We need a 7-inch long-range FPV quadcopter for pilots who film mountains and coastlines and want to fly out, shoot and come home on one battery. We'd build about 2,000 a year and sell them ready-built through specialist dealers, without battery or action camera. Dealers do the repairs. The usual one is a broken arm, and putting that right mustn't disturb the electronics. Aim for a shop price of about 600 euros, and no more than 10 euros of parts for that repair.

It runs on a 22.2 V six-cell pack: 8 Ah, about 870 g, XT60 plug, strapped on. It also carries an action camera of up to 160 g on the usual two-finger foot (15 mm wide fingers, M5 bolt). With both on board I want 20 minutes of hover, and 100 km/h flat out. The aircraft itself should stay under 850 g. With propellers and antennas off it has to drop into our case insert, 370 mm wide, 320 long and 70 high. It's flown outdoors in dry weather, from -20 to 40 °C.

Use the digital video set we already stock. The camera is 20 mm wide, with two M2 holes 16 mm apart on each side. The transmitter is 33.5 x 33.5 x 13 mm, on a 25.5 mm square of M2 screws. Its two antennas have SMA threads. The pilot should be able to tilt the camera from level to at least 30 degrees up. Propellers mustn't show in a picture 120 degrees wide, and the footage shouldn't shake. It also needs satellite positioning, so that it can fly itself home.

# The design

**What it has to lift**

I plan on 770 g for the aircraft. With the 870 g pack and a 160 g camera it takes off at 1.8 kg, so each rotor holds 4.4 N in a hover. For full throttle I allow 25 N a rotor. A hard landing I take as 5 g.

I estimate 420 W in a hover with the pack alone. Power rises with weight to the power 1.5, so the action camera brings it to about 485 W. The pack holds 8 Ah x 22.2 V = 178 Wh, which gives 22 minutes.

**Keeping propellers out of the picture**

A square X is the obvious layout. Its discs must clear a 44 mm wide body by, say, 10 mm, so the motors would stand at ±121 mm both ways. Seen from a lens 141 mm ahead of the centre, the front discs then begin 53° off the view axis. A 120° picture needs 60°.

So I stretch the frame sideways. The front motors go to x ±142.5, y -98, and the rear ones to ±127.5, 98. The front discs now begin about 70° off axis. Discs on the same side are 19 mm apart, and the case still takes the width.

The case also settles the height. Stacking the transmitter on the boards, with the same room for cables above, would add 15 mm and bring the action camera mount to 73 mm. I put the transmitter ahead of the boards instead, and the mount ends at 58 mm.

**Arms that a dealer can change**

A one-piece frame would be stiffer and have fewer screws, but one broken arm scraps it. I use four separate 6 mm arms, clamped between a 3 mm bottom plate and a 3 mm deck. Three screws hold each arm, and its root is notched open toward the board screw. With its own screws out, the motor unscrewed and the lead cover peeled off, the arm slides out sideways while the boards stay bolted down. Left and right arms are the same piece turned over, so a dealer stocks two kinds.

The material is the hard choice. Carbon laminate is about ten times stiffer than phenolic laminate, but the sheet costs far more, and the 10 euro spare arm decides against it. Phenolic also doesn't short a chafed lead or screen the antennas.

In flight, the arms bear a steady pull. The weakest section of a rear arm is at its outer clamp screw, 104 mm from the motor: 25 N x 104 mm over 77 mm³ is 34 MPa, against about 100. The hole's edge sees about twice that, so repeated bursts need a fatigue test. A 5 g landing on two feet puts 44 N on each, which makes 60 MPa, or some 120 at the hole's edge. On one foot it is 120 even away from the hole's edge, and the arm breaks. It must become thicker or wider there. Stiffness is the price I pay. At 7 GPa the arm's end rises about 0.8 mm in a hover and 4.4 mm at full throttle. A 5 mm arm would rise 7.6 mm. With 75 g at its end, a rear arm swings at about 44 Hz, which the flight controller may feel.

All plates and arms are routed from sheet. That needs no mould at this volume, only inside corners that a cutter can reach; I round the outlines at 1.3 mm.

**Rotors**

Four motors weigh about 230 g of the 850, so I stay with the 2809 size. At 1,250 rpm a volt it would run 27,750 rpm unloaded, but the speed controller caps it at 22,000. It gives 7.6 mN m an ampere: 0.15 N m lasting at 20 A and 0.38 at 50 A. In a hover each takes 121 W. Even if all of that reached the shaft at about 10,000 rpm, the torque would be 0.12 N m. The propeller sits straight on the motor, with no reducer, and two 5 x 11 x 4 ball bearings carry the shaft.

I choose a pitch of 94 mm. At 22,000 rpm that is 34 m/s, or 124 km/h before slip. Each blade weighs 2.35 g with its centre 40 mm out, so it pulls on the hub with 500 N at that speed. The hub is therefore a full ring, and the root leaves it level, in line with the pull. The propellers are moulded in polycarbonate.

**Nose, tail and covers**

Two milled 7075 cheeks hold the camera. Soft TPU inserts sit between them and the camera, squeezed 0.2 mm, so nothing rattles and less vibration reaches the picture. The lower camera screws run in curved slots that stop the tilt at 0 and 35°. With the camera level, the cheeks stand about 2.7 mm ahead of it. At full tilt its lower edge stands 3 mm ahead of them.

The tail mount, feet, bumpers, action camera mount and capacitor cradle are moulded in TPU, because they take knocks or grip things. The feet alone come to 8,000 a year, which pays for moulds. In the feet and the action camera mount, steel spacers carry the screws' load through the TPU. The side panels are 1.6 mm polycarbonate and snap onto the standoffs without screws.

**Current, heat and cables**

The XT60 feeds a four-channel speed controller of 55 A a channel. A hover with everything on board draws 22 A, well inside the plug's steady 60 A. Four motors at 50 A don't fit inside it, so full throttle is for bursts. The flight controller sees to that by easing the current back to 60 A after a second; whether the plug bears such bursts, one after another, and whether 100 km/h holds at 60 A, has to be tested. There is no fuse in the motor supply, since a blown one would drop the aircraft. The transmitter has its own fused 12 V supply, away from the surges of braking motors.

Air enters through slots in the bottom plate and a window in the deck. Three leads run along each arm in covers 9.6 mm wide, then inside the panel to the board. The satellite receiver sits under the sloping tail wall, behind the battery plug. The antennas screw on below it, splayed and raised.

**Building and servicing**

The arms go on the bottom plate and the deck on top, then screws and standoffs. Feet and motors follow, then the boards, transmitter, nose, tail and top plate. Panels, antennas and propellers come last. The battery leads are bowed, so the plug can stay behind when the top plate comes off.

**Check against the brief**

- Mass under 850 g: 770 g by plan, not shown until one is weighed.
- Case 370 x 320 x 70 mm: met, 328 x 286 x 58 mm with the camera at full tilt.
- 20 minutes of hover: 22 by calculation, running the pack flat, but 18 if a fifth is kept in reserve, so missed for a pilot who still has to land; to be tested. Hover power must fall from 485 to 427 W (0.8 x 178 Wh in 20 minutes), which takes a more efficient propeller, to be found on a thrust stand; it may cost top speed, but must still reach 100 km/h.
- 100 km/h: to be tested with the new propeller, at 60 A.
- Pack and action camera: met in hover torque, 0.12 N m against 0.15, and in arm strength for a steady pull, about 68 MPa at the hole against 100; fatigue is to be tested. A 5 g landing on one foot breaks an arm, and on two feet may, which stays open until the arms are stronger. The straps and the soft camera mount are to be tested.
- Tilt of 30°: met, 35°.
- No propellers in a 120° picture: met for the built-in camera, about 140° is free of them; to be tested with the action camera. The cheek tips may show at the edges when the camera is level; to be tested.
- Steady footage: to be tested. The soft arms are the main risk; if they shake it, they must be stiffer.
- Arm swap with the electronics in place: met, though the board screw at the arm's root has to be eased a turn to free it. The screw on the centre line is shared, so the opposite arm is held by two screws meanwhile.
- -20 to 40 °C: missed at the cold end, since the video unit is only good to -10 °C. Is -10 °C enough for you, or may we use another video set? The hot end is open until the speed controller and transmitter have run at 40 °C.
- Battery plug, camera, transmitter, antenna and action camera fittings: met, with XT60, M2 holes 16 mm apart and on a 25.5 mm square, SMA, and two 3.2 mm gaps on an M5 bolt.
- Satellite positioning: fitted, but facing aft, only 29° above the horizon. Reception must be measured, and the receiver laid flatter if it is poor; the flight home is to be tested.
- 600 euros, and 10 for an arm: not costed; both need quotes before release. Phenolic sheet, routing without moulds and the turn-over arms serve both.

Two more weak spots remain. The speed controller relies on air moving through the bay, so long full-throttle runs on the bench would overheat it. It is set never to cut out when hot; instead the flight controller eases all four motors back together, and never below hover power. The temperature at which that starts has to be found on the bench. And at 26,000 rpm, which a fresh pack could reach, I estimate local stress at the blade root at about 50 MPa, close to polycarbonate's yield of about 60. So the speed controller caps the motors at 22,000 rpm, where the stress is 36 MPa, since a thrown blade can injure someone. The blades still need a spin test, with repeated run-ups, since polycarbonate tires well below its yield; if they crack, the roots must be thicker.

The model below doesn't have the stronger arms or the more efficient propeller yet. Please don't release the aircraft until the limits on speed, current and heat work, the arms are strengthened, both prices are backed by quotes, the new propeller is chosen and has passed the spin test, and you have settled the cold limit.

design.py (build123d, millimetres) builds the pieces and their assembly, and ends with product, the parts list, where each made piece names the folder of its shop programs. Its other words: bodies: what moves as one, the first standing still; joins: how the copies of a body hold; joints: a tree, each at 0 in the pose drawn; holds_by: the pair that keeps a setting, or hand, or load; stops: copies that meet at the end of a range; cables: drawn only; order: each copy with the way it comes from, and how far; show: about six seconds of the product at work; in_place: wound, tied or threaded where it sits; carries: the load of its use; yearly: how many are made in a year; spec: the ratings, loads, sizes and flows of such a product; drives: what moves each axis; tools: tool points with their payload; balances: it walks, flies, swims or balances. Part 1 of 2:

FILE: design.py
"""7-inch long-range FPV quadcopter. The nose points to -y, +x is the aircraft's left, the feet stand on z = 0."""
from functools import cache
from math import atan, cos, degrees, pi, radians, sin, sqrt, tan

from build123d import *


# ---- Levels of the frame
PLATE_Z, PLATE_T, ARM_T, DECK_T, TOP_T, PAD_T = 10, 3, 6, 3, 2, 2
BAY_H = 21
ARM_Z = PLATE_Z + PLATE_T
DECK_Z = ARM_Z + ARM_T
BAY_Z = DECK_Z + DECK_T
TOP_Z = BAY_Z + BAY_H
PAD_Z = TOP_Z + TOP_T
M2_CLEAR, M2_5_CLEAR, M3_CLEAR = 2.2, 2.7, 3.2
CORNER_R = 1.3  # routed corners
DRAFT = 1
SQUEEZE = 0.2  # by which TPU is drawn into what it presses on
SPACER_D, FOOT_SPACER = 4.5, 2.5  # metal spacers carry the screws' load through the TPU

# ---- Arms: motor axis, sweep, and the side (1 = aft) on which the long horn stands
FRONT = ((142.5, -98), -11.5, -1)
REAR = ((127.5, 98), 35, 1)
# Along an arm, u runs outward from the motor axis and v toward the long horn.
ARM_NECK_U, ARM_NECK_HALF, ARM_TAPER = -14, 5.4, 0.029
ARM_TIP = [(ARM_NECK_U, ARM_NECK_HALF), (-10.5, 7), (-8.5, 9.8), (-5, 10.8), (2, 11.8), (20.8, 16.8), (22.8, 13.8), (11.7, 2.4),
           (13.2, -10), (11, -12.5), (2, -10.8), (-5, -10.5), (-8.5, -9.8), (-10.5, -7), (ARM_NECK_U, -ARM_NECK_HALF)]
MOTOR_CIRCLE, SHAFT_HOLE = 19, 8  # 28xx motor mount, four M3 on a 19 circle
FRONT_LOBE_U, REAR_LOBE_U, LOBE_NOSE, LOBE_NOSE_HALF, LOBE_SCREW_IN = -96, -101, 5, 3.7, 3.4
ARM_GAP = 0.1  # from each arm root to the centre line
ROOT_SLOT_X, ROOT_SIDE_X, ROOT_GAP = 11.5, 20, 1.5  # the roots of front and rear arms stop short of each other
ROOT_NOTCH, ROOT_TOES = 3.4, (-49, -4)  # a root is open toward its stack screw, so that the arm slides out sideways with the boards in place

# ---- Screw places on the left side, each with its twin on the right
POST_X = 14.2
CHEEK_SCREW, FRONT_POST, MID_POST, REAR_POST = (POST_X, -114.3), (POST_X, -74.3), (POST_X, 10), (8.6, 90.7)
KEY_SCREWS = [(0, -55), (0, 29.5)]
CRADLE_SCREW = (12, 52.5)
STACK_Y, STACK_PITCH, SMALL_STACK_PITCH = -30.25, 30.5, 20  # 30.5 and 20 mm flight stack patterns
POST_D, POST_THREAD = 5, 9
PRESS_NUT_SHANK, PRESS_NUT_SHANK_H, PRESS_NUT_D, PRESS_NUT_H, PRESS_NUT_SEAT = 4.2, 0.9, 6.3, 1.5, 6.5

# ---- Plates
NOSE_HALF, WAIST_HALF, WAIST_Y, HIP_X, HIP_Y, DECK_END = 17, 26.3, (-66.2, -0.5), 22.8, 4.8, 39.5
DECK_NOSE, ROOT_NOSE = -110, -103
PLATE_NOSE = [(7.5, -124), (9.5, -121.3), (NOSE_HALF, -121.3)]
PLATE_TAIL = [(19.6, DECK_END), (14.7, 93.5), (12.2, 95), (10, 117.5), (0, 120.8)]
VENT_W = 1.6
VENTS = [((-2.5, -31.7), 5.6, 0), ((-2.5, -27.7), 5.6, 0), ((3.3, -34.5), 3.2, 0), ((3.3, -29), 3.2, 0), ((3.3, -23.5), 3.2, 0),
         ((4.9, 47.8), 4.4, 55), ((-4.9, 47.8), 4.4, -55)]  # centre, length, angle
DECK_WINDOW = (18, 34)  # air from the vents reaches the speed controller through it
TOP_HALF = [(0, -100.6), (9.3, -100.6), (9.3, -118), (17.8, -118), (17.8, -113), (16.6, -111.4), (16.6, -107), (17.8, -105.3), (17.8, -102.3), (16.6, -100.8),
            (16.8, -65), (18.9, -61.5), (18.9, -34), (17.2, -32), (17.2, -11.8), (18.9, -9.8), (18.9, 48.5), (17.2, 66), (12.9, 104.7)]
PAD_HALF = [(0, -78), (18.4, -61), (18.4, -34.3), (16.7, -31.8), (16.7, -11.4), (18.4, -9.2), (18.4, 43.5), (0, 61.5)]
PAD_SLOT = [(0, -69), (3.4, -65.8), (3.4, -39.4), (6.7, -36), (6.7, 0.2), (3.4, 4), (3.4, 21.8), (0, 25.3)]
PAD_REAR_SLOT = [(0, 33.3), (3.2, 32), (3.2, 46.2), (0, 49.6)]
PAD_SIDE_SLOTS = [[(7.9, -65.5), (11, -63), (11, -52), (13.8, -49), (13.8, -38.2), (7.9, -44)],
                  [(7.9, 18.8), (11, 21), (11, 29), (13.8, 32), (13.8, 39.3), (7.9, 44.5)]]
PAD_NOTCH_D, PAD_R = 7, 0.6

# ---- Battery plug, XT60 for panel mounting
XT60_Y, XT60_W, XT60_D, XT60_KEY, XT60_PIN_X, XT60_SCREW_X = 82.5, 15.6, 8.1, 2.4, 3.6, 10.2
XT60_PLAY, XT60_PROUD, XT60_FLANGE, XT60_FLANGE_T, XT60_BODY, XT60_WALL, XT60_CUP, XT60_PIN_D, XT60_TAIL = 0.1, 0.3, 25.6, 4, 10, 0.7, 7.5, 3.5, 14.5

# ---- Feet
GUARD_WALL, GUARD_FLOOR, GUARD_BEVEL, GUARD_OPEN_U = 1.5, 2, 0.9, -11
FOOT_ROOT = [(10.5, 2.2), (2.2, 10.5), (-2.2, 10.5), (-10.8, 3.5), (-10.8, -3.5), (-2.2, -10.5), (2.2, -10.5), (10.5, -2.2)]
FOOT_SOLE = [(4.6, 1.6), (1.6, 4.6), (-1.6, 4.6), (-4.6, 2.2), (-4.6, -2.2), (-1.6, -4.6), (1.6, -4.6), (4.6, -1.6)]
FOOT_HEAD_ROOM, FOOT_HOLLOW = 6.4, [(2.5, 4, 1.9), (ARM_Z, 9.4, 3.1)]  # the hollow is a four-pointed star: height, points, notches
FOOT_SEAT_Z = ARM_Z - FOOT_SPACER - SQUEEZE

# ---- Motor 2809, heights from the arm's top face
BELL_PROFILE = [(16.4, 4.5), (17.25, 11.5), (16.4, 18.8)]
BELL_SEAT_R, BELL_SEAT_Z, BELL_CROWN_Z, BELL_WINDOW_R, BELL_CEILING, BELL_BOSS_R = 6, 21, 20.4, 15.3, 17.6, 3.4
BELL_BORE_R, BELL_SHOULDER_R = 16.2, 15.9  # the steel ring behind the magnets fills the bore up to the shoulder
PETALS, PETAL_RIB, PETAL = 5, 0.9, [(4.5, 1.8), (9.2, 4.4), (16.3, 2.4)]
BELL_ANGLES = (22, 158, 68, 112)
SHAFT_D, SHAFT_BORE, SHAFT_TOP = 5, 2.2, 36.5  # M5 propeller shaft
BASE_H, BASE_HUB_R, BASE_BOSS_D, TUBE_R, TUBE_TOP, TUBE_SHOULDER_R = 4.2, 7.5, 5.6, 6.5, 17, 4.8
BEARING_OD, BEARING_W, BEARING_RACES, BEARING_Z = 11, 4, (3.4, 4.5), (2, 13.2)  # MR115ZZ
TEETH, STATOR_D, STATOR_H, STATOR_Z, YOKE_R, TOOTH_W, SHOE_T, SLOT_MOUTH = 12, 28, 9, 6.5, 8, 2.2, 1, 1.8
COIL_R, COIL_W, COIL_END = (8.3, 12.6), 4.2, 1.5
MAGNETS, MAGNET_R, MAGNET_W, YOKE_IN_R, RING_Z, RING_H = 14, 14.25, 4, 15.1, 5.5, 11
RETAINER_D, RETAINER_H, RETAINER_L = 6.6, 1.4, 5

# ---- Propeller, 7 x 3.7 inches; rows: radius, leading edge, trailing edge, thickness, steepest angle, height of the chord's middle
PROP_PITCH, HUB_D, HUB_H, HUB_BORE, HUB_DRAFT, BLADES = 94, 13, 8, 5.1, 0.6, 3
TRAILING_EDGE = 0.5  # the thinnest land that fills
ROOT_BLEND = 1  # between blade and hub
BLADE = [(3, 4.8, -4.3, 4.6, 2, 3.4), (6.5, 5.1, -4.4, 4.4, 8, 3.3),  # the root leaves the hub level, in line with the blade's pull
         (10, 5.9, -4.6, 4, 20, 3.2), (17, 8.2, -5.3, 3, 27, 4), (25, 10.5, -6.6, 2.4, 24, 4.9), (34, 11.7, -7, 2.1, 21, 5.2),
         (41, 11.6, -6.7, 1.9, 20, 5.2), (48, 11.2, -6.3, 1.8, 20, 5.1), (55, 10.6, -5.8, 1.7, 20, 4.9), (61, 10, -5.3, 1.6, 20, 4.7), (67, 9.3, -4.7, 1.55, 20, 4.5),
         (73, 8.4, -4, 1.5, 20, 4.3), (81, 7, -3.2, 1.4, 20, 4), (86, 5.4, -2.8, 1.4, 20, 3.8), (88.9, 2, -2.6, 1.4, 20, 3.5)]
# Flat-faced section with a round nose: share of the chord from the leading edge; upper and lower face as shares of the thickness
AIRFOIL = [(0.025, 0.28, 0.17), (0.1, 0.56, 0.25), (0.3, 0.78, 0.22), (0.6, 0.68, 0.14), (0.85, 0.48, 0.08), (0.95, 0.27, 0.04), (1, 0, 0)]
PROP_ANGLES = (177, 3, 183, -3)
PROP_NUT_AF, PROP_NUT_FLANGE, PROP_NUT_H = 8, 11.8, 6.5

# ---- Wire covers
LEAD_D = 2.3
COVER_W, COVER_CHANNEL, COVER_ROOF, COVER_BEVEL, LONG_COVER, SHORT_COVER = 9.6, (7.2, 2.4), 1.1, 0.6, 55, 10.5
LONG_COVER_FLOOR, SHORT_COVER_FLOOR, COVER_RECESS = 1, 1.5, (4.4, 0.4)  # the floors take the tape; the recess clears the tip of the arm screw
FRONT_COVER_U, REAR_COVER_U = -53.7, -56.5

# ---- Nose cage; outlines as (y, z)
CAMERA_W, CHEEK_IN, CHEEK_OUT, CHEEK_TAPER, CHEEK_BEVEL = 20, 11, 17, 5, 0.8
FLANGE_T = 3
CHEEK_STRUT = [(-140, 22.5), (-128, ARM_Z)]
CHEEK = [(-111.4, ARM_Z), (-111.4, TOP_Z - FLANGE_T), (-118.8, TOP_Z - FLANGE_T), (-118.8, PAD_Z), (-136, PAD_Z), (-144.7, 32.5), *CHEEK_STRUT]
CHEEK_WINDOW = [(-116.8, 22), (-116.8, 33.5), (-123, 41.3), (-134, 41.3), (-141, 32.3), (-137.5, 24.2), (-128.4, 17), (-121, 17)]
CHEEK_R, CHEEK_THREAD, CHEEK_DRILL = 1.3, 5.8, 6.8
DOWEL, DOWEL_D, DOWEL_L, DOWEL_IN = (13.8, -119), 2, 6, 4  # clocks each cheek on the bottom plate
DOWEL_SEAT, DOWEL_SOCKET = (1.98, 4.3), (2.1, 2.3)  # diameter and depth, in the cheek and in the plate
STRUT_ANGLE = degrees(atan((CHEEK_STRUT[0][1] - CHEEK_STRUT[1][1]) / (CHEEK_STRUT[1][0] - CHEEK_STRUT[0][0])))
BUMPER_X, BUMPER_IN, BUMPER_FORE, BUMPER_AFT, BUMPER_T, BUMPER_LIP, BUMPER_LIP_H = 13.1, 9.6, 7.5, 9.5, 2, 1.2, 2
PIVOT, CAMERA_HOLES, CAMERA_TILT, TILT_MAX = (-125.5, 37.7), 16, 5, 35
INSERT_LAP, INSERT_PLUG, INSERT_LEAD, INSERT_AFT = 1.8, 2.2, 0.4, 0.35  # the lap is squeezed between camera and cheek, the plug in the window
INSERT_CHEVRON, INSERT_CHEVRON_H = [(-119, 31.5), (-126, 29.5), (-135, 35), (-136, 33), (-126, 27), (-119, 29)], 0.5
CAMERA_BODY_Y, CAMERA_BODY_Z, CAMERA_FRONT, CAMERA_H, LENS_Z, LENS_D, CAMERA_THREAD = (-4.8, 9.4), (-18.2, 1.8), -16.1, 23.3, -4.4, 16, 3.5

# ---- Action camera clevis, for 15 mm fingers and an M5 bolt
CLEVIS_SOLE = TOP_Z - FLANGE_T - SQUEEZE
CLEVIS = [(-120.5, CLEVIS_SOLE), (-120.5, 45.8), (-111, 57.8), (-105, 58.2), (-101, 54.4), (-101, CLEVIS_SOLE)]
CLEVIS_HALF, PRONG_GAP, MID_PRONG, CLEVIS_FLOORS, CLEVIS_BEVEL = 9, 3.2, 3.1, (46.5, PAD_Z), 0.6  # the floors of the gaps, fore and aft
CLEVIS_WING = [(CLEVIS_HALF, -120.5), (10.6, -118.3), (CLEVIS_HALF, -118.3)]
CLEVIS_AXIS, CLEVIS_HOLE, FINGER_R = (-107.6, 51.1), 5.2, 7.7
FLANGE_HALF, FLANGE_Y = 16.5, (-117.8, -92)
FLANGE_EAR = 6.8  # round each spacer
CLEVIS_POCKET, CLEVIS_POCKET_Y = (14, 6), -115.4
CLEVIS_FOOT, CLEVIS_FOOT_SIZE = (9.5, -100), (5, 6)  # two feet stand on the transmitter and keep the mount from nodding
CLEVIS_NUT_D, CLEVIS_NUT_T, CLEVIS_NUT_BARREL, CLEVIS_NUT_L, CLEVIS_NUT_SQUEEZE = 12, 1.2, 7.6, 4, 0.3

# ---- Video transmitter, M2 on a 25.5 square
VTX_Y, VTX_W, VTX_H, VTX_PITCH = -93.85, 33.5, 13, 25.5
VTX_HEAD_D, VTX_HEAD_DEPTH, VTX_NUT_D = 3.9, 1.5, 3.1  # screwed from above into nuts in the deck
VTX_SEAT_T, VTX_SEAT_WEB, VTX_SEAT_RECESS, VTX_SEAT_WINDOW, VTX_SEAT_EAR = 2, 1.2, 19, 14, 16
VTX_Z = BAY_Z + VTX_SEAT_T

# ---- Side panels. A facet is a point, the heading of its normal from +x, and its rise; outlines as (y, z)
PANEL_X, PANEL_WALL, PANEL_BROW, PANEL_BROW_RISE, PANEL_INSIDE = 22, 1.6, 40.5, 29, 11
PANEL_SIDES = [((PANEL_X, 0, PANEL_BROW), 0), ((PANEL_X, 0, PANEL_BROW), 2.6), ((19.7, 50.5, PANEL_BROW), 6.1)]
PANEL_FACETS = [*((at, yaw, rise) for at, yaw in PANEL_SIDES for rise in (0, PANEL_BROW_RISE)), ((PANEL_X, -71, TOP_Z), -38, 22)]
BULGE_FACETS = [((25.6, 0, 29), 0, 0), ((25.6, 0, 29), 0, 54), ((25.6, -60, 29), -42, 25), ((25.6, -7, 29), 40, 25)]
HOOD_ROOF, HOOD_SKIRT, HOOD_MOUTH = ((31, 19, 26.2), 0, 88), ((31, 18.5, BAY_Z), -55, 0), ((31, 19.5, BAY_Z), 35, 0)
PANEL_TOP, RUN_OUT = TOP_Z - 0.15, TOP_Z + 0.5  # the outline runs out over the top edge
PANEL_LOWER = [(-75.9, RUN_OUT), (-88.2, 25), (-68, 25), (-65.5, BAY_Z), (39.8, BAY_Z), (39.8, ARM_Z), (94.8, ARM_Z), (94.8, 23.5), (104.7, RUN_OUT)]
STRAP_SLOTS = [(50.2, RUN_OUT), (48.5, 40), (15.5, 40), (13.8, RUN_OUT), (-14.3, RUN_OUT), (-16, 40)], [(-43, 40), (-45.3, RUN_OUT)]
USB_NOTCH = [(-24.5, 40), (-26.8, 34.4), (-39.2, 34.4)]
PANEL_RELIEF = [(0, -0.5, [(-55, 46), (-64, 29.8), (-92, 29.8), (-92, 46)]), (0, 0.8, [(-23, 29), (-14.5, 40.2), (-1.5, 40.2), (-10, 29)]),
                (1, -0.5, [(-0.5, 46), (-0.5, 38), (5, 31.5), (44.5, 32.5), (51, 46)]), (2, 0.6, [(51, 19.5), (60.5, 19.5), (74, 40.2), (51, 40.2)]),
                (2, 0.4, [(51.5, 11), (69.5, 11), (72, 15), (59, 15), (55, 19), (51.5, 19)]),
                (2, -0.5, [(78, 46), (73, 36), (80, 36), (85.5, 32.5), (71, 11), (108, 11), (108, 46)])]  # side, height, outline
RELIEF_SLOPE = 40
CLIP_H, CLIP_ARM, CLIP_REACH, CLIP_BORE = 3, 1.1, 2.3, 5.05
CLIPS = [(FRONT_POST, 37.3, 4.3, 3.1), (MID_POST, 36.5, 4.2, 4.6), (REAR_POST, 29, 4.2, 4.6)]  # standoff, height, mouth, relief behind the standoff's axis

# ---- Tail mount and antennas; outlines as (y, z)
SMA_SEAT, ANTENNA_SPLAY, ANTENNA_RISE = (5.8, 119.1, 22.8), 18.6, 28
SMA_D, SMA_PITCH, SMA_HOLE, SMA_AF, SMA_L, SMA_NUT_H, SMA_FLANGE_T, SMA_TAIL = 6.35, 0.706, 6.5, 8, 10, 2.4, 3, 3  # SMA, 1/4-36
BOOT = [(6.2, 12.5), (6, 19), (5.4, 19.3), (5.4, 22), (5.8, 22.3), (5.6, 25), (5.1, 25.3), (4.8, 34)]  # diameter, distance from the seat
COUPLING, STALK_D, CAP_S, CAP_R, CAP_RISE, CAP_ENDS = (3.5, 12.5), 3.8, 171.5, 8.8, 54.7, (-10, 8.6)
TAIL_WALL, TAIL_TOP, TAIL_ROOM, TAIL_SLOPE = 2, 44.5, 9.8, 29  # the room grips the GPS receiver by its sides
TAIL_FRONT = [(95.3, 23.5), (105, TOP_Z)]
TAIL_SIDE, TAIL_BACK, TAIL_STERN, TAIL_BROW = ((14.4, 95.3, 0), 5.2, 0), ((0, 105.4, TAIL_TOP), 90, TAIL_SLOPE), ((0, 123.5, 0), 72, 0), ((0, 117, 29.5), 90, 70)
TAIL_SHOULDER = [(14.5, 32.5), (11.8, 35.3), (11.8, 47), (16, 47), (16, 32.5)]  # (x, z)
HORN, HORN_X = [(105, 35.8), (105, TAIL_TOP), (109, TAIL_TOP), (114.5, 39.2), (112, 35.8)], (9, TAIL_SHOULDER[1][0])
FORK, FORK_X = [(116, PLATE_Z), (116, 20), (135, 19), (138.4, 16.5), (138.4, 12.5), (135.5, PLATE_Z)], (11, 13.6)
FORK_RAMP = ((FORK_X[1], 119.5, 0), -25, 0)
SLEEVE_D, SLEEVE_H, SLEEVE_SQUEEZE, COAX_NOTCH = 8.2, 10, 0.3, 2.4
DIPOLE, DIPOLE_SPAN, DIPOLE_NECK, DIPOLE_WIRE, DIPOLE_TIP, DIPOLE_STEM = (134.3, 14.5), 148, 4.4, 1.4, (3.6, 12), 8
GPS_SIZE, GPS_DOWN = (20, 17, 5), 9.7
GPS_LEDGE, GPS_LIP = (3.5, 1.8), (2.4, 0.6, 8)  # the ledge's depth and thickness; a lip's diameter, height and length

# ---- Boards and small units in the bay
BOARD_T, BOARD_HOLE, GROMMET_D, GROMMET_LOW, GROMMET_HIGH = 1.6, 4, 6.2, 4, 2
GROMMET_H = GROMMET_LOW + BOARD_T + GROMMET_HIGH
ESC_HALF = [(14, -31), (20, -25), (20, 25), (13, 35.5)]
PHASE_X, PHASE_Y, PHASE_HOLE, BATTERY_PAD, BATTERY_HOLE, ESC_PLUG_Y = 18.2, (2.9, 8.7, 21.8), 1.6, (8.5, 31), 3, -27.8
FC_SIZE, FC_R, USB_Y = (38, 44), 3, -2.75
FC_PLUGS = {"esc": (-5, -18.8), "video": (6, -18.8), "gps": (-7, 18.8), "radio": (1, 18.8), "buzzer": (8, 18.8), "lamp": (0, -18.8)}
SPREADER_T, SPREADER_QUARTER = 1, [(14.8, 12.7), (18.3, 12.7), (18.3, 17.8), (14.8, 17.8), (14.8, 24.3)]  # 2 clear of the motor pads and 3 of the battery pads
THERMAL_PAD_T, THERMAL_PAD_QUARTER = 1.5, [(16, 11.5), (11.5, 11.5), (11.5, 19), (16, 19), (16, 25.5)]  # the soft pad beds the MOSFETs and laps past the spreader's edge
SPREADER_SLOT, SPREADER_SLOT_PITCH = (9, 2), (0, 29.5)
ESC_Z = BAY_Z + GROMMET_LOW
SPREADER_Z = BAY_Z + GROMMET_H
FC_Z = SPREADER_Z + SPREADER_T + GROMMET_LOW
CAPACITOR_D, CAPACITOR_L, CAPACITOR_Y, CAPACITOR_SQUEEZE = 12.5, 25, 44, 0.4
CRADLE_T, CRADLE_W, CRADLE_WALL, CRADLE_VENT, CRADLE_LEAD = 2.5, 8, 1.7, 8, 0.6
CRADLE_Y = (47, CAPACITOR_Y + CAPACITOR_L + CRADLE_WALL)
CAPACITOR_Z = ARM_Z + CRADLE_WALL + CAPACITOR_D / 2
RECEIVER_SIZE, RECEIVER_Y, BUZZER_SIZE, BUZZER_Y = (18, 11, 3.5), 21.8, (9, 4.2), 11
LAMP_SIZE, LAMP_LED, LAMP_LEDS = (22.4, 15, 1), (3.5, 2.8, 1.5), [centre for centre, _, _ in VENTS[2:5]]  # hangs under the deck and shines down through three of the vents
LAMP_Y = LAMP_LEDS[1][1]

# ---- Screws: head diameter, head height, key
BUTTON_HEADS = {2: (3.5, 1.3, 1.3), 2.5: (4.7, 1.4, 1.5), 3: (5.7, 1.65, 2)}
M3_NUT_AF, M3_NUT_H, M3_THIN_NUT_H = 5.5, 2.4, 1.5

UP = (Align.CENTER, Align.CENTER, Align.MIN)
DOWN = (Align.CENTER, Align.CENTER, Align.MAX)


def twins(*places):
    return [(side * x, y) for x, y in places for side in (1, -1)]


def whole(half):
    """A symmetric outline from its left half."""
    points = [*half, *((-x, y) for x, y in reversed(half) if x)]
    return [p for k, p in enumerate(points) if p[0] or p[1] != points[k - 1][1]]


def four_quarters(quarter):
    """An outline that is symmetric both ways, from its left rear quarter."""
    return whole([*((x, -y) for x, y in reversed(quarter)), *quarter])


def square(y, pitch):
    return twins((pitch / 2, y - pitch / 2), (pitch / 2, y + pitch / 2))


def on_arm(arm, u, v=0):
    (x, y), sweep, hand = arm
    c, s = cos(radians(sweep)), sin(radians(sweep))
    return x + u * c - hand * v * s, y + u * s + hand * v * c


def along_arm(arm, x, y):
    """(u, v) of a point of the frame."""
    (x0, y0), sweep, hand = arm
    c, s = cos(radians(sweep)), sin(radians(sweep))
    return (x - x0) * c + (y - y0) * s, hand * ((y - y0) * c - (x - x0) * s)


def arm_edge(arm, u, side):
    return on_arm(arm, u, side * (ARM_NECK_HALF + (ARM_NECK_U - u) * ARM_TAPER))


def edge_at(arm, side, axis, value):
    """Where an arm's edge reaches an x (axis 0) or a y (axis 1)."""
    a, b = arm_edge(arm, 0, side), arm_edge(arm, -1, side)
    return arm_edge(arm, -(value - a[axis]) / (b[axis] - a[axis]), side)


def lobe(arm, u):
    """End of the lobe that clamps an arm, from its front edge round to its rear edge."""
    aft = arm[2]
    return [arm_edge(arm, u, -aft), on_arm(arm, u + LOBE_NOSE, -aft * LOBE_NOSE_HALF), on_arm(arm, u + LOBE_NOSE, aft * LOBE_NOSE_HALF), arm_edge(arm, u, aft)]


MOTOR_HOLES = [(MOTOR_CIRCLE / 2 * cos(radians(a)), MOTOR_CIRCLE / 2 * sin(radians(a))) for a in (45, 135, 225, 315)]
FRONT_LOBE_SCREW, REAR_LOBE_SCREW = on_arm(FRONT, FRONT_LOBE_U - LOBE_SCREW_IN), on_arm(REAR, REAR_LOBE_U - LOBE_SCREW_IN)
ARM_SCREWS = [*twins(FRONT_LOBE_SCREW, REAR_LOBE_SCREW), *KEY_SCREWS]
STACK_SCREWS, VTX_SCREWS = square(STACK_Y, STACK_PITCH), square(VTX_Y, VTX_PITCH)
SHORT_POSTS, LONG_POSTS, XT60_SCREWS = twins(FRONT_POST, MID_POST), twins(REAR_POST), twins((XT60_SCREW_X, XT60_Y))
CLAMP_HALF = [edge_at(FRONT, 1, 0, NOSE_HALF), *lobe(FRONT, FRONT_LOBE_U), edge_at(FRONT, -1, 0, WAIST_HALF), (WAIST_HALF, WAIST_Y[1]), (HIP_X, HIP_Y),
              edge_at(REAR, -1, 0, HIP_X), *lobe(REAR, REAR_LOBE_U), edge_at(REAR, 1, 1, DECK_END)]


def outline(points, radius=0, plane=Plane.XY):
    with BuildSketch(plane) as sketch:
        Polygon(*points, align=None)
        if radius:
            fillet(sketch.vertices(), radius)
    return sketch.sketch


def prism_x(points, x0, x1, radius=0, taper=0):
    """A (y, z) outline carried from x0 to x1."""
    with BuildPart() as prism:
        extrude(outline(points, radius, Plane.YZ.offset(x0)), amount=x1 - x0, taper=taper)
    return prism.part


def heading(yaw, rise):
    return Vector(cos(radians(rise)) * cos(radians(yaw)), cos(radians(rise)) * sin(radians(yaw)), sin(radians(rise)))


def with_twins(*facets):
    return [((side * x, y, z), yaw if side > 0 else 180 - yaw, rise) for (x, y, z), yaw, rise in facets for side in (1, -1)]


def faceted(low, high, facets, inset=0):
    """A block trimmed by flat facets, each moved inward by inset."""
    with BuildPart() as body:
        with Locations(low):
            Box(*(Vector(high) - Vector(low)), align=Align.MIN)
        for at, yaw, rise in facets:
            split(bisect_by=Plane(Vector(at) - heading(yaw, rise) * inset, z_dir=heading(yaw, rise)), keep=Keep.BOTTOM)
    return body.part


def mirrored(piece, plane):
    with BuildPart() as twin:
        add(piece)
        mirror(about=plane, mode=Mode.REPLACE)
    return twin.part


def turned(points):
    """An (r, z) outline turned about z."""
    with BuildPart() as body:
        revolve(outline(points, plane=Plane.XZ), Axis.Z)
    return body.part


# ---------------------------------------------------------------- carbon frame
def plate(points, thickness, holes, radius=CORNER_R):
    """A flat piece from its outline and its holes, {diameter: places}."""
    with BuildPart() as piece:
        extrude(outline(points, radius), amount=thickness)
        for diameter, places in holes.items():
            with Locations(*places):
                Hole(diameter / 2)
    return piece.part


def make_bottom_plate():
    holes = {M3_CLEAR: [*ARM_SCREWS, *STACK_SCREWS, *SHORT_POSTS, *LONG_POSTS, *twins(CHEEK_SCREW, CRADLE_SCREW)], M2_CLEAR: square(STACK_Y, SMALL_STACK_PITCH)}
    with BuildPart() as piece:
        add(plate(whole([*PLATE_NOSE, *CLAMP_HALF, *PLATE_TAIL]), PLATE_T, holes))
        with BuildSketch():
            for centre, length, angle in VENTS:
                with Locations(centre):
                    SlotOverall(length, VENT_W, rotation=angle)
        extrude(amount=PLATE_T, mode=Mode.SUBTRACT)
        with Locations(*[(x, y, PLATE_T) for x, y in twins(DOWEL)]):
            Hole(DOWEL_SOCKET[0] / 2, DOWEL_SOCKET[1])
    return piece.part


def make_deck():
    with BuildPart() as piece:
        add(plate(whole([(NOSE_HALF, DECK_NOSE), *CLAMP_HALF]), DECK_T, {M3_CLEAR: SHORT_POSTS, VTX_NUT_D: VTX_SCREWS}))
        with Locations(*[(x, y, DECK_T) for x, y in ARM_SCREWS + STACK_SCREWS]):  # the press nuts lie flush
            CounterBoreHole(PRESS_NUT_SHANK / 2, PRESS_NUT_SEAT / 2, PRESS_NUT_H)
        with BuildSketch():
            with Locations((0, STACK_Y)):
                SlotOverall(DECK_WINDOW[1], DECK_WINDOW[0], rotation=90)
        extrude(amount=DECK_T, mode=Mode.SUBTRACT)
    return piece.part


def xt60_outline(grow=0):
    x, y, key = XT60_W / 2 + grow, XT60_D / 2 + grow, XT60_KEY + 0.6 * grow
    return [(x, -y), (x, y), (key - x, y), (-x, y - key), (-x, key - y), (key - x, -y)]


def make_top_plate():
    with BuildPart() as piece:
        add(plate(whole(TOP_HALF), TOP_T, {M3_CLEAR: [*twins(CHEEK_SCREW), *SHORT_POSTS, *LONG_POSTS], M2_5_CLEAR: XT60_SCREWS}))
        extrude(outline([(x, y + XT60_Y) for x, y in xt60_outline(XT60_PLAY)], CORNER_R), amount=TOP_T, mode=Mode.SUBTRACT)
    return piece.part


def arm_blank(arm, root, screws):
    """Along x, which is the way of the fibres. root runs from the short horn's edge round to the long horn's."""
    holes = {M3_CLEAR: [*(along_arm(arm, *place) for place in screws), *MOTOR_HOLES], SHAFT_HOLE: [(0, 0)]}
    return plate([*ARM_TIP, *(along_arm(arm, *place) for place in root)], ARM_T, holes)


def root_finger(aft):
    """The end of a root, which reaches round its stack screw toward the other arm; aft is 1 on a rear arm."""
    end, y, floor = STACK_Y + aft * ROOT_GAP / 2, STACK_Y + aft * STACK_PITCH / 2, (STACK_PITCH + ROOT_NOTCH) / 2
    near, far = y - aft * ROOT_NOTCH / 2, y + aft * ROOT_NOTCH / 2
    return [(ROOT_SIDE_X, end), (ROOT_SLOT_X, end), (ROOT_SLOT_X, near), (floor, near), (floor, far), (ROOT_SLOT_X, far), (ARM_GAP, ROOT_TOES[aft > 0])]


def make_front_arm():
    root = [edge_at(FRONT, -1, 0, WAIST_HALF), (WAIST_HALF, -58), (ROOT_SIDE_X, -56), *root_finger(-1), (ARM_GAP, ROOT_NOSE), (NOSE_HALF, ROOT_NOSE), edge_at(FRONT, 1, 0, NOSE_HALF)]
    with BuildPart() as piece:
        add(arm_blank(FRONT, root, [FRONT_LOBE_SCREW, FRONT_POST, KEY_SCREWS[0]]))
    return piece.part


def make_rear_arm():
    root = [edge_at(REAR, -1, 0, HIP_X), (HIP_X, HIP_Y), (ROOT_SIDE_X, 2), *root_finger(1), (ARM_GAP, DECK_END), edge_at(REAR, 1, 1, DECK_END)]
    with BuildPart() as piece:
        add(arm_blank(REAR, root, [REAR_LOBE_SCREW, MID_POST, KEY_SCREWS[1]]))
    return piece.part


def standoff(length):
    with BuildPart() as piece:
        Cylinder(POST_D / 2, length, align=UP)
        chamfer(piece.edges().filter_by(GeomType.CIRCLE), 0.2)
        Hole(2.5 / 2)
        Cylinder(3 / 2, POST_THREAD, align=UP, mode=Mode.SUBTRACT)
        with Locations((0, 0, length)):
            Hole(3 / 2, POST_THREAD)
    return piece.part


def make_short_standoff():
    return standoff(BAY_H)


def make_long_standoff():
    return standoff(TOP_Z - ARM_Z)


def make_battery_pad():
    with BuildPart() as piece:
        with BuildSketch():
            add(outline(whole(PAD_HALF), PAD_R))
            for slot in (whole(PAD_SLOT), whole(PAD_REAR_SLOT), *([(side * x, y) for x, y in half] for half in PAD_SIDE_SLOTS for side in (1, -1))):
                add(outline(slot, PAD_R), mode=Mode.SUBTRACT)
            with Locations(*twins((MID_POST[0] + PAD_NOTCH_D / 2, MID_POST[1]))):
                SlotOverall(2 * PAD_NOTCH_D, PAD_NOTCH_D, mode=Mode.SUBTRACT)
        extrude(amount=PAD_T)
    return piece.part


# ---------------------------------------------------------------- feet and wire covers
def foot_room():
    """What the arm's tip and the hollow under the shaft take out of a foot."""
    with BuildPart() as room:
        extrude(outline(ARM_TIP, CORNER_R, Plane.XY.offset(ARM_Z)), amount=ARM_T)
        loft([outline(whole([(0, -point), (notch, -notch), (point, 0), (notch, notch), (0, point)]), 0.8, Plane.XY.offset(z)) for z, point, notch in FOOT_HOLLOW], ruled=True)
    return room.part


@cache
def make_foot_a():
    floor = ARM_Z - GUARD_FLOOR
    with BuildSketch() as guard:
        add(outline(ARM_TIP))
        offset(amount=GUARD_WALL, kind=Kind.INTERSECTION)
    with BuildPart() as piece:
        extrude(Pos(0, 0, floor) * guard.sketch, amount=GUARD_FLOOR + ARM_T)
        chamfer(piece.edges().group_by(Axis.Z)[0], GUARD_BEVEL)
        loft([outline(FOOT_SOLE), outline(FOOT_ROOT, plane=Plane.XY.offset(floor))], ruled=True)
        split(bisect_by=Plane.YZ.offset(GUARD_OPEN_U))
        add(foot_room(), mode=Mode.SUBTRACT)
        with Locations(*[(x, y, FOOT_SEAT_Z) for x, y in MOTOR_HOLES]):
            Cylinder(FOOT_HEAD_ROOM / 2, FOOT_SEAT_Z, align=DOWN, mode=Mode.SUBTRACT)
            Cylinder(FOOT_HEAD_ROOM / 2, floor - FOOT_SEAT_Z, align=UP)
            Cylinder((SPACER_D - SQUEEZE) / 2, ARM_Z - FOOT_SEAT_Z, align=UP, mode=Mode.SUBTRACT)
    return piece.part


def make_foot_b():
    return mirrored(make_foot_a(), Plane.XZ)


def cover_channel(floor):
    """The way of the three leads, as (y, z)."""
    with BuildSketch() as channel:
        with Locations((0, floor)):
            RectangleRounded(*COVER_CHANNEL, 0.5, align=(Align.CENTER, Align.MIN))
    return channel.sketch


def cover_outline(floor, draft=0):
    top = floor + COVER_CHANNEL[1] + COVER_ROOF
    half = COVER_W / 2 - top * tan(radians(draft))
    return whole([(COVER_W / 2, 0), (half, top - COVER_BEVEL), (half - COVER_BEVEL, top)])


def make_long_cover():
    with BuildPart() as piece:
        with BuildSketch(Plane.YZ):
            add(outline(cover_outline(LONG_COVER_FLOOR)))
            add(cover_channel(LONG_COVER_FLOOR), mode=Mode.SUBTRACT)
        extrude(amount=LONG_COVER / 2, both=True)
    return piece.part


def short_cover_core():
    with BuildPart() as core:
        extrude(Plane.YZ.offset(-SHORT_COVER / 2) * cover_channel(SHORT_COVER_FLOOR), amount=SHORT_COVER, taper=-DRAFT / 2)
    return core.part


def make_short_cover():
    with BuildPart() as piece:
        add(prism_x(cover_outline(SHORT_COVER_FLOOR, DRAFT), -SHORT_COVER / 2, SHORT_COVER / 2))
        add(short_cover_core(), mode=Mode.SUBTRACT)
        with BuildSketch():  # either way round, the recess lies over the screw
            SlotCenterToCenter(SHORT_COVER - 2 * LOBE_SCREW_IN, COVER_RECESS[0])
        extrude(amount=COVER_RECESS[1], mode=Mode.SUBTRACT)
    return piece.part


# ---------------------------------------------------------------- propellers
def blade_station(row):
    """Radius, the leading and the trailing edge as (y, z), and the thickness."""
    radius, lead, trail, thickness, steepest, height = row
    slope = min(PROP_PITCH / (2 * pi * radius), tan(radians(steepest)))
    rise = slope * (lead - trail) / 2
    return radius, Vector(lead, height + rise), Vector(trail, height - rise), thickness


def blade_section(row):
    """One curve from the trailing edge over the back, round the nose and along the face."""
    radius, lead, trail, thickness = blade_station(row)
    stations = [*((along, 1, upper) for along, upper, _ in reversed(AIRFOIL)), (0, 0, 0), *((along, -1, lower) for along, _, lower in AIRFOIL)]
    skin = [lead + (trail - lead) * along + Vector(0, side * (share * (thickness - TRAILING_EDGE / 3) + along * TRAILING_EDGE / 2)) for along, side, share in stations]
    with BuildSketch(Plane.YZ.offset(radius)) as section:
        with BuildLine():
            add(Edge.make_spline(skin, parameters=[1 - side * sqrt(along) for along, side, _ in stations]))
            Line(skin[-1], skin[0])
        make_face()
    return section.sketch


def hub_room():
    """The bore. The hub is a full ring, since each blade pulls on it with 500 N at full speed."""
    with BuildPart() as room:
        with BuildSketch():
            Circle(HUB_BORE / 2)
        extrude(amount=HUB_H, taper=-HUB_DRAFT)
    return room.part


@cache
def make_propeller_ccw():
    with BuildPart() as blade:
        loft([blade_section(row) for row in BLADE])
    with BuildPart() as piece:
        with BuildSketch(Plane.XY.rotated((0, 0, 180 / BLADES))):
            Circle(HUB_D / 2)
        extrude(amount=HUB_H, taper=HUB_DRAFT)
        with PolarLocations(0, BLADES):
            add(blade.part)
        roots = piece.faces().filter_by(GeomType.CONE).edges().filter_by(GeomType.BSPLINE)
        fillet(roots.sort_by(SortBy.LENGTH)[-BLADES:], ROOT_BLEND)
        add(hub_room(), mode=Mode.SUBTRACT)
    return piece.part


def make_propeller_cw():
    return mirrored(make_propeller_ccw(), Plane.XZ)


# ---------------------------------------------------------------- nose cage
def cheek_seat(side=1):
    """The outer face of a cheek; its x runs aft from the fixing screws."""
    c, s = cos(radians(CHEEK_TAPER)), sin(radians(CHEEK_TAPER))
    return Plane((side * CHEEK_OUT, CHEEK_SCREW[1], 0), x_dir=(side * s, c, 0), z_dir=(side * c, -s, 0))


def strut_seat(side=1):
    """The face of a cheek's lower strut at the bumper's screw; z points out of the metal."""
    (y0, z0), (y1, z1) = CHEEK_STRUT
    return Plane((side * BUMPER_X, (y0 + y1) / 2, (z0 + z1) / 2), x_dir=(1, 0, 0), z_dir=heading(-90, STRUT_ANGLE - 90))


def cheek_hole(point, way):
    """A hole's mouth and its way in, in the left cheek's own frame."""
    mouth = cheek_seat().to_local_coords(Vector(point))
    return mouth, cheek_seat().to_local_coords(Vector(point) + Vector(way)) - mouth


def cheek_taps():
    """Tapped holes of the left cheek: mouth, way in, thread, thread depth, drilled depth."""
    strut = strut_seat()
    return [(*cheek_hole((*CHEEK_SCREW, ARM_Z), (0, 0, 1)), 3, CHEEK_THREAD, CHEEK_DRILL), (*cheek_hole((*CHEEK_SCREW, TOP_Z - FLANGE_T), (0, 0, -1)), 3, CHEEK_THREAD, CHEEK_DRILL),
            (*cheek_hole(strut.origin + strut.z_dir * 0.5, -strut.z_dir), 2, 4.5, 4.5)]


def cheek_dowel():
    return cheek_hole((*DOWEL, ARM_Z), (0, 0, 1))


def on_cheek(points):
    return [(y - CHEEK_SCREW[1], z) for y, z in points]


@cache
def make_cheek_left():
    with BuildPart() as piece:
        with BuildSketch():
            add(outline(on_cheek(CHEEK), CHEEK_R))
            add(outline(on_cheek(CHEEK_WINDOW), CHEEK_R), mode=Mode.SUBTRACT)
        extrude(amount=-2 * (CHEEK_OUT - CHEEK_IN))
        chamfer(piece.edges().group_by(Axis.Z)[-1], CHEEK_BEVEL)
        split(bisect_by=Plane(cheek_seat().location.inverse() * Plane.YZ.offset(CHEEK_IN).location))
        for mouth, way, thread, thread_depth, depth in cheek_taps():
            core = thread - {2: 0.4, 3: 0.5}[thread]
            with Locations(Plane(mouth, z_dir=way)):
                add(turned([(0, 0), (thread / 2, 0), (thread / 2, thread_depth), *([(core / 2, thread_depth), (core / 2, depth)] if depth > thread_depth else []),
                            (0, depth + 0.3 * core)]), mode=Mode.SUBTRACT)
        (mouth, way), (seat, depth) = cheek_dowel(), DOWEL_SEAT
        with Locations(Plane(mouth, z_dir=way)):
            add(turned([(0, 0), (seat / 2, 0), (seat / 2, depth), (0, depth + 0.3 * seat)]), mode=Mode.SUBTRACT)
    return piece.part


def make_cheek_right():
    return mirrored(make_cheek_left(), Plane.XZ)


@cache
def make_insert_left():
    inner, face = CAMERA_W / 2, CHEEK_IN + INSERT_PLUG
    with BuildPart() as piece:
        for x0, x1, grow in ((inner, CHEEK_IN + SQUEEZE, INSERT_LAP), (CHEEK_IN + SQUEEZE, face, SQUEEZE)):
            with BuildSketch(Plane.YZ.offset(x0)):
                with Locations((INSERT_AFT, 0)):  # the window leans aft toward the cheek's inner face
                    add(outline(CHEEK_WINDOW, CHEEK_R))
                offset(amount=grow)
            extrude(amount=x1 - x0)
        chamfer(piece.edges().group_by(Axis.X)[-1], INSERT_LEAD)
        add(prism_x(INSERT_CHEVRON, face, face + INSERT_CHEVRON_H, taper=RELIEF_SLOPE))
        with BuildSketch(Plane.YZ.offset(inner)):
            with Locations(PIVOT):
                Circle(M2_CLEAR / 2)
            SlotArc(Edge.make_circle(CAMERA_HOLES, Plane((*PIVOT, 0)), 270 - TILT_MAX + 0.3, 270 - 0.3), M2_CLEAR)  # its ends stop the tilt
        extrude(amount=CHEEK_OUT - inner, mode=Mode.SUBTRACT)
    return piece.part


def make_insert_right():
    return mirrored(make_insert_left(), Plane.YZ)


@cache
def make_bumper_left():
    """In the frame of the strut: x across, y toward the nose, z out of the metal."""
    beside = lambda y: CHEEK_OUT - BUMPER_X + (strut_seat().from_local_coords((0, y, 0)).Y - CHEEK_SCREW[1]) * tan(radians(CHEEK_TAPER)) + 0.1
    fore, aft = BUMPER_FORE, -BUMPER_AFT
    with BuildPart() as piece:
        extrude(outline([(BUMPER_IN - BUMPER_X, aft), (beside(aft) + BUMPER_LIP, aft), (beside(fore) + BUMPER_LIP, fore), (BUMPER_IN - BUMPER_X, fore)]), amount=BUMPER_T)
        chamfer(piece.edges().group_by(Axis.Z)[-1], 0.4)
        extrude(outline([(beside(aft), aft), (beside(aft) + BUMPER_LIP, aft), (beside(fore) + BUMPER_LIP, fore), (beside(fore), fore)]), amount=-BUMPER_LIP_H)
        Hole(M2_CLEAR / 2)
    return piece.part


def make_bumper_right():
    return mirrored(make_bumper_left(), Plane.YZ)


def clevis_bore():
    """The bolt hole, widened in the right prong for the nut."""
    with BuildPart() as bore:
        with Locations(Plane((-CLEVIS_HALF, *CLEVIS_AXIS), z_dir=(1, 0, 0))):
            Cylinder(CLEVIS_HOLE / 2, 2 * CLEVIS_HALF, align=UP)
            Cylinder((CLEVIS_NUT_BARREL - CLEVIS_NUT_SQUEEZE) / 2, CLEVIS_HALF - PRONG_GAP - MID_PRONG / 2, align=UP)
    return bore.part

def make_clevis():
    (y, z), (fore, aft), sole = CLEVIS_AXIS, CLEVIS_FLOORS, CLEVIS_SOLE
    with BuildPart() as piece:
        add(prism_x(CLEVIS, -CLEVIS_HALF, CLEVIS_HALF))
        with BuildSketch(Plane.YZ.offset(MID_PRONG / 2)):
            Polygon((y - 2 * FINGER_R, fore), (y, fore), (y, aft), (y + 2 * FINGER_R, aft), (y + 2 * FINGER_R, z + 2 * FINGER_R), (y - 2 * FINGER_R, z + 2 * FINGER_R), align=None)
            with Locations(CLEVIS_AXIS):
                Circle(FINGER_R)
        gaps = extrude(amount=PRONG_GAP, mode=Mode.SUBTRACT)
        mirror(gaps, Plane.YZ, mode=Mode.SUBTRACT)
        chamfer([e for e in piece.edges() if e.bounding_box().size.X < 0.01 and e.center().Z > PAD_Z + 2], CLEVIS_BEVEL)
        for side in (1, -1):
            extrude(outline([(side * x, at) for x, at in CLEVIS_WING], plane=Plane.XY.offset(sole)), amount=PAD_Z - sole, dir=(0, 0, 1))
        extrude(outline(whole([(FLANGE_HALF, FLANGE_Y[0]), (FLANGE_HALF, FLANGE_Y[1])]), CORNER_R, Plane.XY.offset(TOP_Z)), amount=sole - TOP_Z)
        with Locations(*[(x, at, sole) for x, at in twins(CHEEK_SCREW)]):
            Cylinder(FLANGE_EAR / 2, TOP_Z - sole, align=UP)
        with BuildSketch(Plane((0, CLEVIS_POCKET_Y, sole))):
            RectangleRounded(*CLEVIS_POCKET, CORNER_R)
        extrude(amount=TOP_Z - sole, taper=3 * DRAFT, mode=Mode.SUBTRACT)
        with BuildSketch(Plane.XY.offset(sole)):
            with Locations(*twins(CLEVIS_FOOT)):
                RectangleRounded(*CLEVIS_FOOT_SIZE, CORNER_R)
        extrude(amount=VTX_Z + VTX_H - SQUEEZE - sole, taper=3 * DRAFT)
        with Locations(*twins(CHEEK_SCREW)):
            Hole((SPACER_D - SQUEEZE) / 2)
        add(clevis_bore(), mode=Mode.SUBTRACT)
    return piece.part


def make_clevis_nut():
    with BuildPart() as piece:
        Cylinder(CLEVIS_NUT_D / 2, CLEVIS_NUT_T, align=DOWN)
        Cylinder(CLEVIS_NUT_BARREL / 2, CLEVIS_NUT_L, align=UP)
        rims = piece.edges().filter_by(GeomType.CIRCLE).group_by(Axis.Z)
        chamfer([*rims[0], *rims[-1]], 0.3)
        Hole(5 / 2)
    return piece.part


def make_transmitter_seat():
    with BuildPart() as piece:
        with BuildSketch():
            RectangleRounded(VTX_W - 3, VTX_W - 3, 2.5)
            RectangleRounded(VTX_W, VTX_SEAT_EAR, 1)
            RectangleRounded(VTX_SEAT_WINDOW, VTX_SEAT_WINDOW, 2, mode=Mode.SUBTRACT)
            with GridLocations(VTX_PITCH, VTX_PITCH, 2, 2):
                Circle(M2_CLEAR / 2, mode=Mode.SUBTRACT)
        extrude(amount=VTX_SEAT_T)
        with Locations((0, 0, VTX_SEAT_WEB)):  # air passes under the transmitter
            Box(VTX_SEAT_RECESS, VTX_W, VTX_SEAT_T, align=UP, mode=Mode.SUBTRACT)
    return piece.part


# ---------------------------------------------------------------- side panels
def panel_form(inset):
    """The panel's outer skin as a solid or, with the wall as inset, the room behind it."""
    mouth = (Vector(HOOD_MOUTH[0]) + heading(*HOOD_MOUTH[1:]) * (2 * inset), *HOOD_MOUTH[1:])
    with BuildPart() as form:
        add(faceted((0, -100, 5), (40, 112, 50), PANEL_FACETS, inset))
        add(faceted((15, -90, 5), (40, 20, 38), BULGE_FACETS, inset))
        add(faceted((15, 0, 5), (40, 36 - inset, 38), [HOOD_ROOF, HOOD_SKIRT, mouth], inset))
        if inset:  # the front edge clears the transmitter
            with Locations((0, -100, 5)):
                Box(NOSE_HALF, 40, 45, align=Align.MIN)
    return form.part


def clip_room(post, z, mouth, relief, down):
    """Bore, mouth and relief of one clip."""
    with BuildPart() as room:
        with BuildSketch(Plane((*post, z - down))):
            Circle(CLIP_BORE / 2)
            with Locations((-CLIP_REACH - 1, 0)):
                Rectangle(CLIP_REACH + 1 + relief, mouth, align=(Align.MIN, Align.CENTER))
        extrude(amount=CLIP_H + down + 0.2)
    return room.part


def side_panel(notch):
    with BuildPart() as piece:
        add(panel_form(0))
        for side, height, points in PANEL_RELIEF:
            at, yaw = PANEL_SIDES[side]
            face = Plane((at[0] + at[1] * tan(radians(yaw)), 0, 0), x_dir=heading(yaw + 90, 0), z_dir=heading(yaw, 0))
            start = -0.3 if height > 0 else 0.5
            extrude(outline(points, plane=face.offset(start)), amount=height - start, taper=RELIEF_SLOPE, mode=Mode.ADD if height > 0 else Mode.SUBTRACT)
        add(panel_form(PANEL_WALL), mode=Mode.SUBTRACT)
        add(prism_x([*PANEL_LOWER, *STRAP_SLOTS[0], *notch, *STRAP_SLOTS[1]], PANEL_INSIDE, 36, taper=DRAFT), mode=Mode.INTERSECT)
        split(bisect_by=Plane.XY.offset(PANEL_TOP), keep=Keep.BOTTOM)
        for (x, y), z, mouth, relief in CLIPS:  # sprung jaws that snap over the standoffs
            half = CLIP_BORE / 2 + CLIP_ARM
            with BuildPart(mode=Mode.PRIVATE) as jaws:
                add(prism_x([(y - half, z), (y + half, z), (y + half, z + CLIP_H), (y - half, z + CLIP_H)], PANEL_X, x - CLIP_REACH, taper=DRAFT / 2))
                add(panel_form(PANEL_WALL / 2), mode=Mode.INTERSECT)
                add(clip_room((x, y), z, mouth, relief, 0.2), mode=Mode.SUBTRACT)
            add(jaws.part)
    return piece.part


def make_panel_left():
    return side_panel(USB_NOTCH)


def make_panel_right():
    return mirrored(side_panel([]), Plane.YZ)


# ---------------------------------------------------------------- tail
def antenna_seat(side=1):
    way = heading(90 - side * ANTENNA_SPLAY, ANTENNA_RISE)
    return Plane((side * SMA_SEAT[0], *SMA_SEAT[1:]), x_dir=heading(-side * ANTENNA_SPLAY, 0), z_dir=way)


def tail_form(inset):
    """The tail's outer skin as a solid or, with the wall as inset, the room inside it."""
    half, low, high = (TAIL_ROOM, PLATE_Z - 2, TAIL_TOP + 2) if inset else (15, PLATE_Z, TAIL_TOP)
    stern = with_twins(TAIL_STERN) + ([] if inset else with_twins(TAIL_SIDE))
    with BuildPart() as form:
        add(faceted((-half, 92 - inset, low), (half, 126, high), [TAIL_BACK, *stern], inset))
        add(faceted((-half, 108, low), (half, 126, 34), [TAIL_BROW, *with_twins((SMA_SEAT, 90 - ANTENNA_SPLAY, ANTENNA_RISE)), *stern], inset))
    return form.part


def gps_seat():
    """The middle of the inside of the tail's back wall; y runs down the slope, z out through the wall."""
    return Plane(Vector(TAIL_BACK[0]) + heading(90, TAIL_SLOPE - 90) * GPS_DOWN - heading(90, TAIL_SLOPE) * TAIL_WALL, x_dir=(1, 0, 0), z_dir=heading(90, TAIL_SLOPE))


def jack_pocket(side):
    """Holds four flats of a jack's hexagon, and is open downward."""
    with BuildPart() as pocket:
        with BuildSketch(antenna_seat(side).offset(-TAIL_WALL)):
            RegularPolygon(SMA_AF / 2, 6, major_radius=False, rotation=30)
            Rectangle(SMA_AF, 2 * SMA_AF, align=(Align.CENTER, Align.MIN))
        extrude(amount=-SMA_FLANGE_T - SMA_TAIL)
    return pocket.part


@cache
def tail_room():
    """The inside of the tail, less the pad that keys the jacks and the ledge on which the GPS receiver stands."""
    ledge_top = gps_seat().from_local_coords((0, GPS_SIZE[1] / 2, 0))
    with BuildPart() as pad:
        add(faceted((-TAIL_ROOM - 1, 100, 15), (TAIL_ROOM + 1, 126, 34), [(ledge_top, 90, TAIL_SLOPE + 90), (SMA_SEAT, 90, ANTENNA_RISE - 90)], 0))
        add(faceted((-15, 90, 5), (15, 130, 40), with_twins((SMA_SEAT, 90 - ANTENNA_SPLAY, ANTENNA_RISE)), TAIL_WALL + SMA_FLANGE_T), mode=Mode.SUBTRACT)
        with Locations(gps_seat() * Location((0, GPS_SIZE[1] / 2, -GPS_LEDGE[0]))):
            Box(2 * TAIL_ROOM + 2, GPS_LEDGE[1], 2 * GPS_LEDGE[0], align=(Align.CENTER, Align.MIN, Align.MIN))
        add([jack_pocket(1), jack_pocket(-1)], mode=Mode.SUBTRACT)
    with BuildPart() as room:
        add(tail_form(TAIL_WALL))
        add(pad.part, mode=Mode.SUBTRACT)
    return room.part


def tail_underside():
    """Room for the end of the bottom plate, and the notch for the dipole's cable."""
    with BuildPart() as room:
        extrude(outline(whole([(12.9, 84), (12.5, 95.3), (10.3, 117.7), (0, 121.1)]), plane=Plane.XY.offset(ARM_Z)), amount=-PLATE_T - 2)
        top, half = DIPOLE[1] + COAX_NOTCH / 2, COAX_NOTCH / 2
        extrude(outline(whole([(half + 0.6, PLATE_Z - 2), (half, top)]), plane=Plane.XZ.offset(-125)), amount=8, dir=(0, -1, 0))
    return room.part


def tail_front():
    (y0, z0), (y1, z1) = TAIL_FRONT
    return prism_x([(80, 5), (y0, 5), (y0, z0), (y1, z1), (y1, 50), (80, 50)], -20, 20)


def tail_blank():
    """The tail as it is moulded, before the antenna holes are drilled."""
    x, y = REAR_POST
    with BuildPart() as side:
        add(prism_x(FORK, *FORK_X))
        chamfer([e for e in side.edges().group_by(Axis.X)[-1] if e.center().Z > PLATE_Z and e.center().Y > FORK[0][0]], 0.5)
        split(bisect_by=Plane(FORK_RAMP[0], z_dir=heading(*FORK_RAMP[1:])), keep=Keep.BOTTOM)
        with Locations(Plane((0, *DIPOLE), z_dir=(1, 0, 0))):  # the eye that the dipole is threaded through
            Hole((DIPOLE_NECK - SQUEEZE) / 2)
        add(prism_x(HORN, *HORN_X))
    with BuildPart() as piece:
        add(tail_form(0))
        shoulder = extrude(outline(TAIL_SHOULDER, plane=Plane.XZ), amount=-130, mode=Mode.SUBTRACT)
        mirror(shoulder, Plane.YZ, mode=Mode.SUBTRACT)
        add(side.part)
        mirror(side.part, Plane.YZ)
        add(tail_room(), mode=Mode.SUBTRACT)
        lip, height, length = GPS_LIP
        with Locations(*[gps_seat() * Location((hand * (TAIL_ROOM + lip / 2 - height), 0, -GPS_SIZE[2] - lip / 2)) for hand in (1, -1)]):  # the receiver snaps in behind them
            Cylinder(lip / 2, length, rotation=(90, 0, 0))
        add(tail_front(), mode=Mode.SUBTRACT)
        with BuildSketch(Plane.XY.offset(ARM_Z)):  # sleeves that grip the rear standoffs
            with Locations((x, y)):
                Circle(SLEEVE_D / 2)
            with Locations((TAIL_ROOM, y)):
                Rectangle(x + SLEEVE_D / 2 - TAIL_ROOM - 0.3, SLEEVE_D, align=Align.MIN)
            with Locations((x, y)):
                Circle((POST_D - SLEEVE_SQUEEZE) / 2, mode=Mode.SUBTRACT)
            mirror(about=Plane.YZ)
        extrude(amount=SLEEVE_H)
        add(tail_underside(), mode=Mode.SUBTRACT)
    return piece.part


def make_tail():
    with BuildPart() as piece:
        add(tail_blank())
        with Locations(antenna_seat(1), antenna_seat(-1)):
            Cylinder(SMA_HOLE / 2, 2 * TAIL_WALL + 0.2, mode=Mode.SUBTRACT)
    return piece.part


def cradle_bore():
    """The capacitor's seat, with a lead-in, an end stop and an opening over its vent."""
    bore, length = (CAPACITOR_D - CAPACITOR_SQUEEZE) / 2, CRADLE_Y[1] - CRADLE_Y[0]
    with BuildPart() as room:
        with Locations(Plane((0, CRADLE_Y[0], CAPACITOR_Z - ARM_Z), z_dir=(0, 1, 0))):
            add(turned([(0, 0), (bore + CRADLE_LEAD, 0), (bore, CRADLE_LEAD), (bore, length - CRADLE_WALL), (CRADLE_VENT / 2, length - CRADLE_WALL), (CRADLE_VENT / 2, length), (0, length)]))
    return room.part


def make_capacitor_cradle():
    height, bore = CAPACITOR_Z - ARM_Z, (CAPACITOR_D - CAPACITOR_SQUEEZE) / 2
    with BuildPart() as piece:
        with BuildSketch():
            with Locations((0, CRADLE_SCREW[1])):
                SlotCenterToCenter(2 * CRADLE_SCREW[0], CRADLE_W)
        extrude(amount=CRADLE_T)
        with BuildSketch(Plane.XZ.offset(-CRADLE_Y[0])):
            Rectangle(2 * (bore + CRADLE_WALL), height, align=(Align.CENTER, Align.MIN))
            with Locations((0, height)):
                Circle(bore + CRADLE_WALL)
        extrude(amount=CRADLE_Y[0] - CRADLE_Y[1])
        add(cradle_bore(), mode=Mode.SUBTRACT)
        with Locations(*twins(CRADLE_SCREW)):
            Hole(M3_CLEAR / 2)
    return piece.part


# ---------------------------------------------------------------- boards
def make_speed_controller():
    phases = twins(*[(PHASE_X, aft * y) for aft in (-1, 1) for y in PHASE_Y])
    return plate(whole(ESC_HALF), BOARD_T, {BOARD_HOLE: square(0, STACK_PITCH), PHASE_HOLE: phases, BATTERY_HOLE: twins(BATTERY_PAD)}, radius=0)


def make_flight_controller():
    return plate(four_quarters([(FC_SIZE[0] / 2, FC_SIZE[1] / 2)]), BOARD_T, {BOARD_HOLE: square(0, STACK_PITCH)}, FC_R)


def make_heat_spreader():
    with BuildPart() as piece:
        add(plate(four_quarters(SPREADER_QUARTER), SPREADER_T, {M3_CLEAR: square(0, STACK_PITCH)}, radius=1))
        with BuildSketch():
            with GridLocations(SPREADER_SLOT[0] + 2, SPREADER_SLOT_PITCH[1], 2, 2):
                SlotOverall(*SPREADER_SLOT)
        extrude(amount=SPREADER_T, mode=Mode.SUBTRACT)
    return piece.part


def make_thermal_pad():
    return plate(four_quarters(THERMAL_PAD_QUARTER), THERMAL_PAD_T, {}, radius=1)


# ---------------------------------------------------------------- bought: the parts of a motor
def make_motor_base():
    with BuildPart() as piece:
        with BuildSketch():
            Circle(BASE_HUB_R)
            for angle in (45, 135):
                SlotCenterToCenter(MOTOR_CIRCLE, BASE_BOSS_D, rotation=angle)
            with Locations(*MOTOR_HOLES):
                Circle(3 / 2, mode=Mode.SUBTRACT)
        extrude(amount=BASE_H)
        Cylinder(TUBE_R, TUBE_TOP, align=UP)
        Hole(TUBE_SHOULDER_R)
        Cylinder(BEARING_OD / 2, BEARING_Z[0] + BEARING_W, align=UP, mode=Mode.SUBTRACT)
        with Locations((0, 0, BEARING_Z[1])):
            Cylinder(BEARING_OD / 2, BEARING_W, align=UP, mode=Mode.SUBTRACT)
    return piece.part
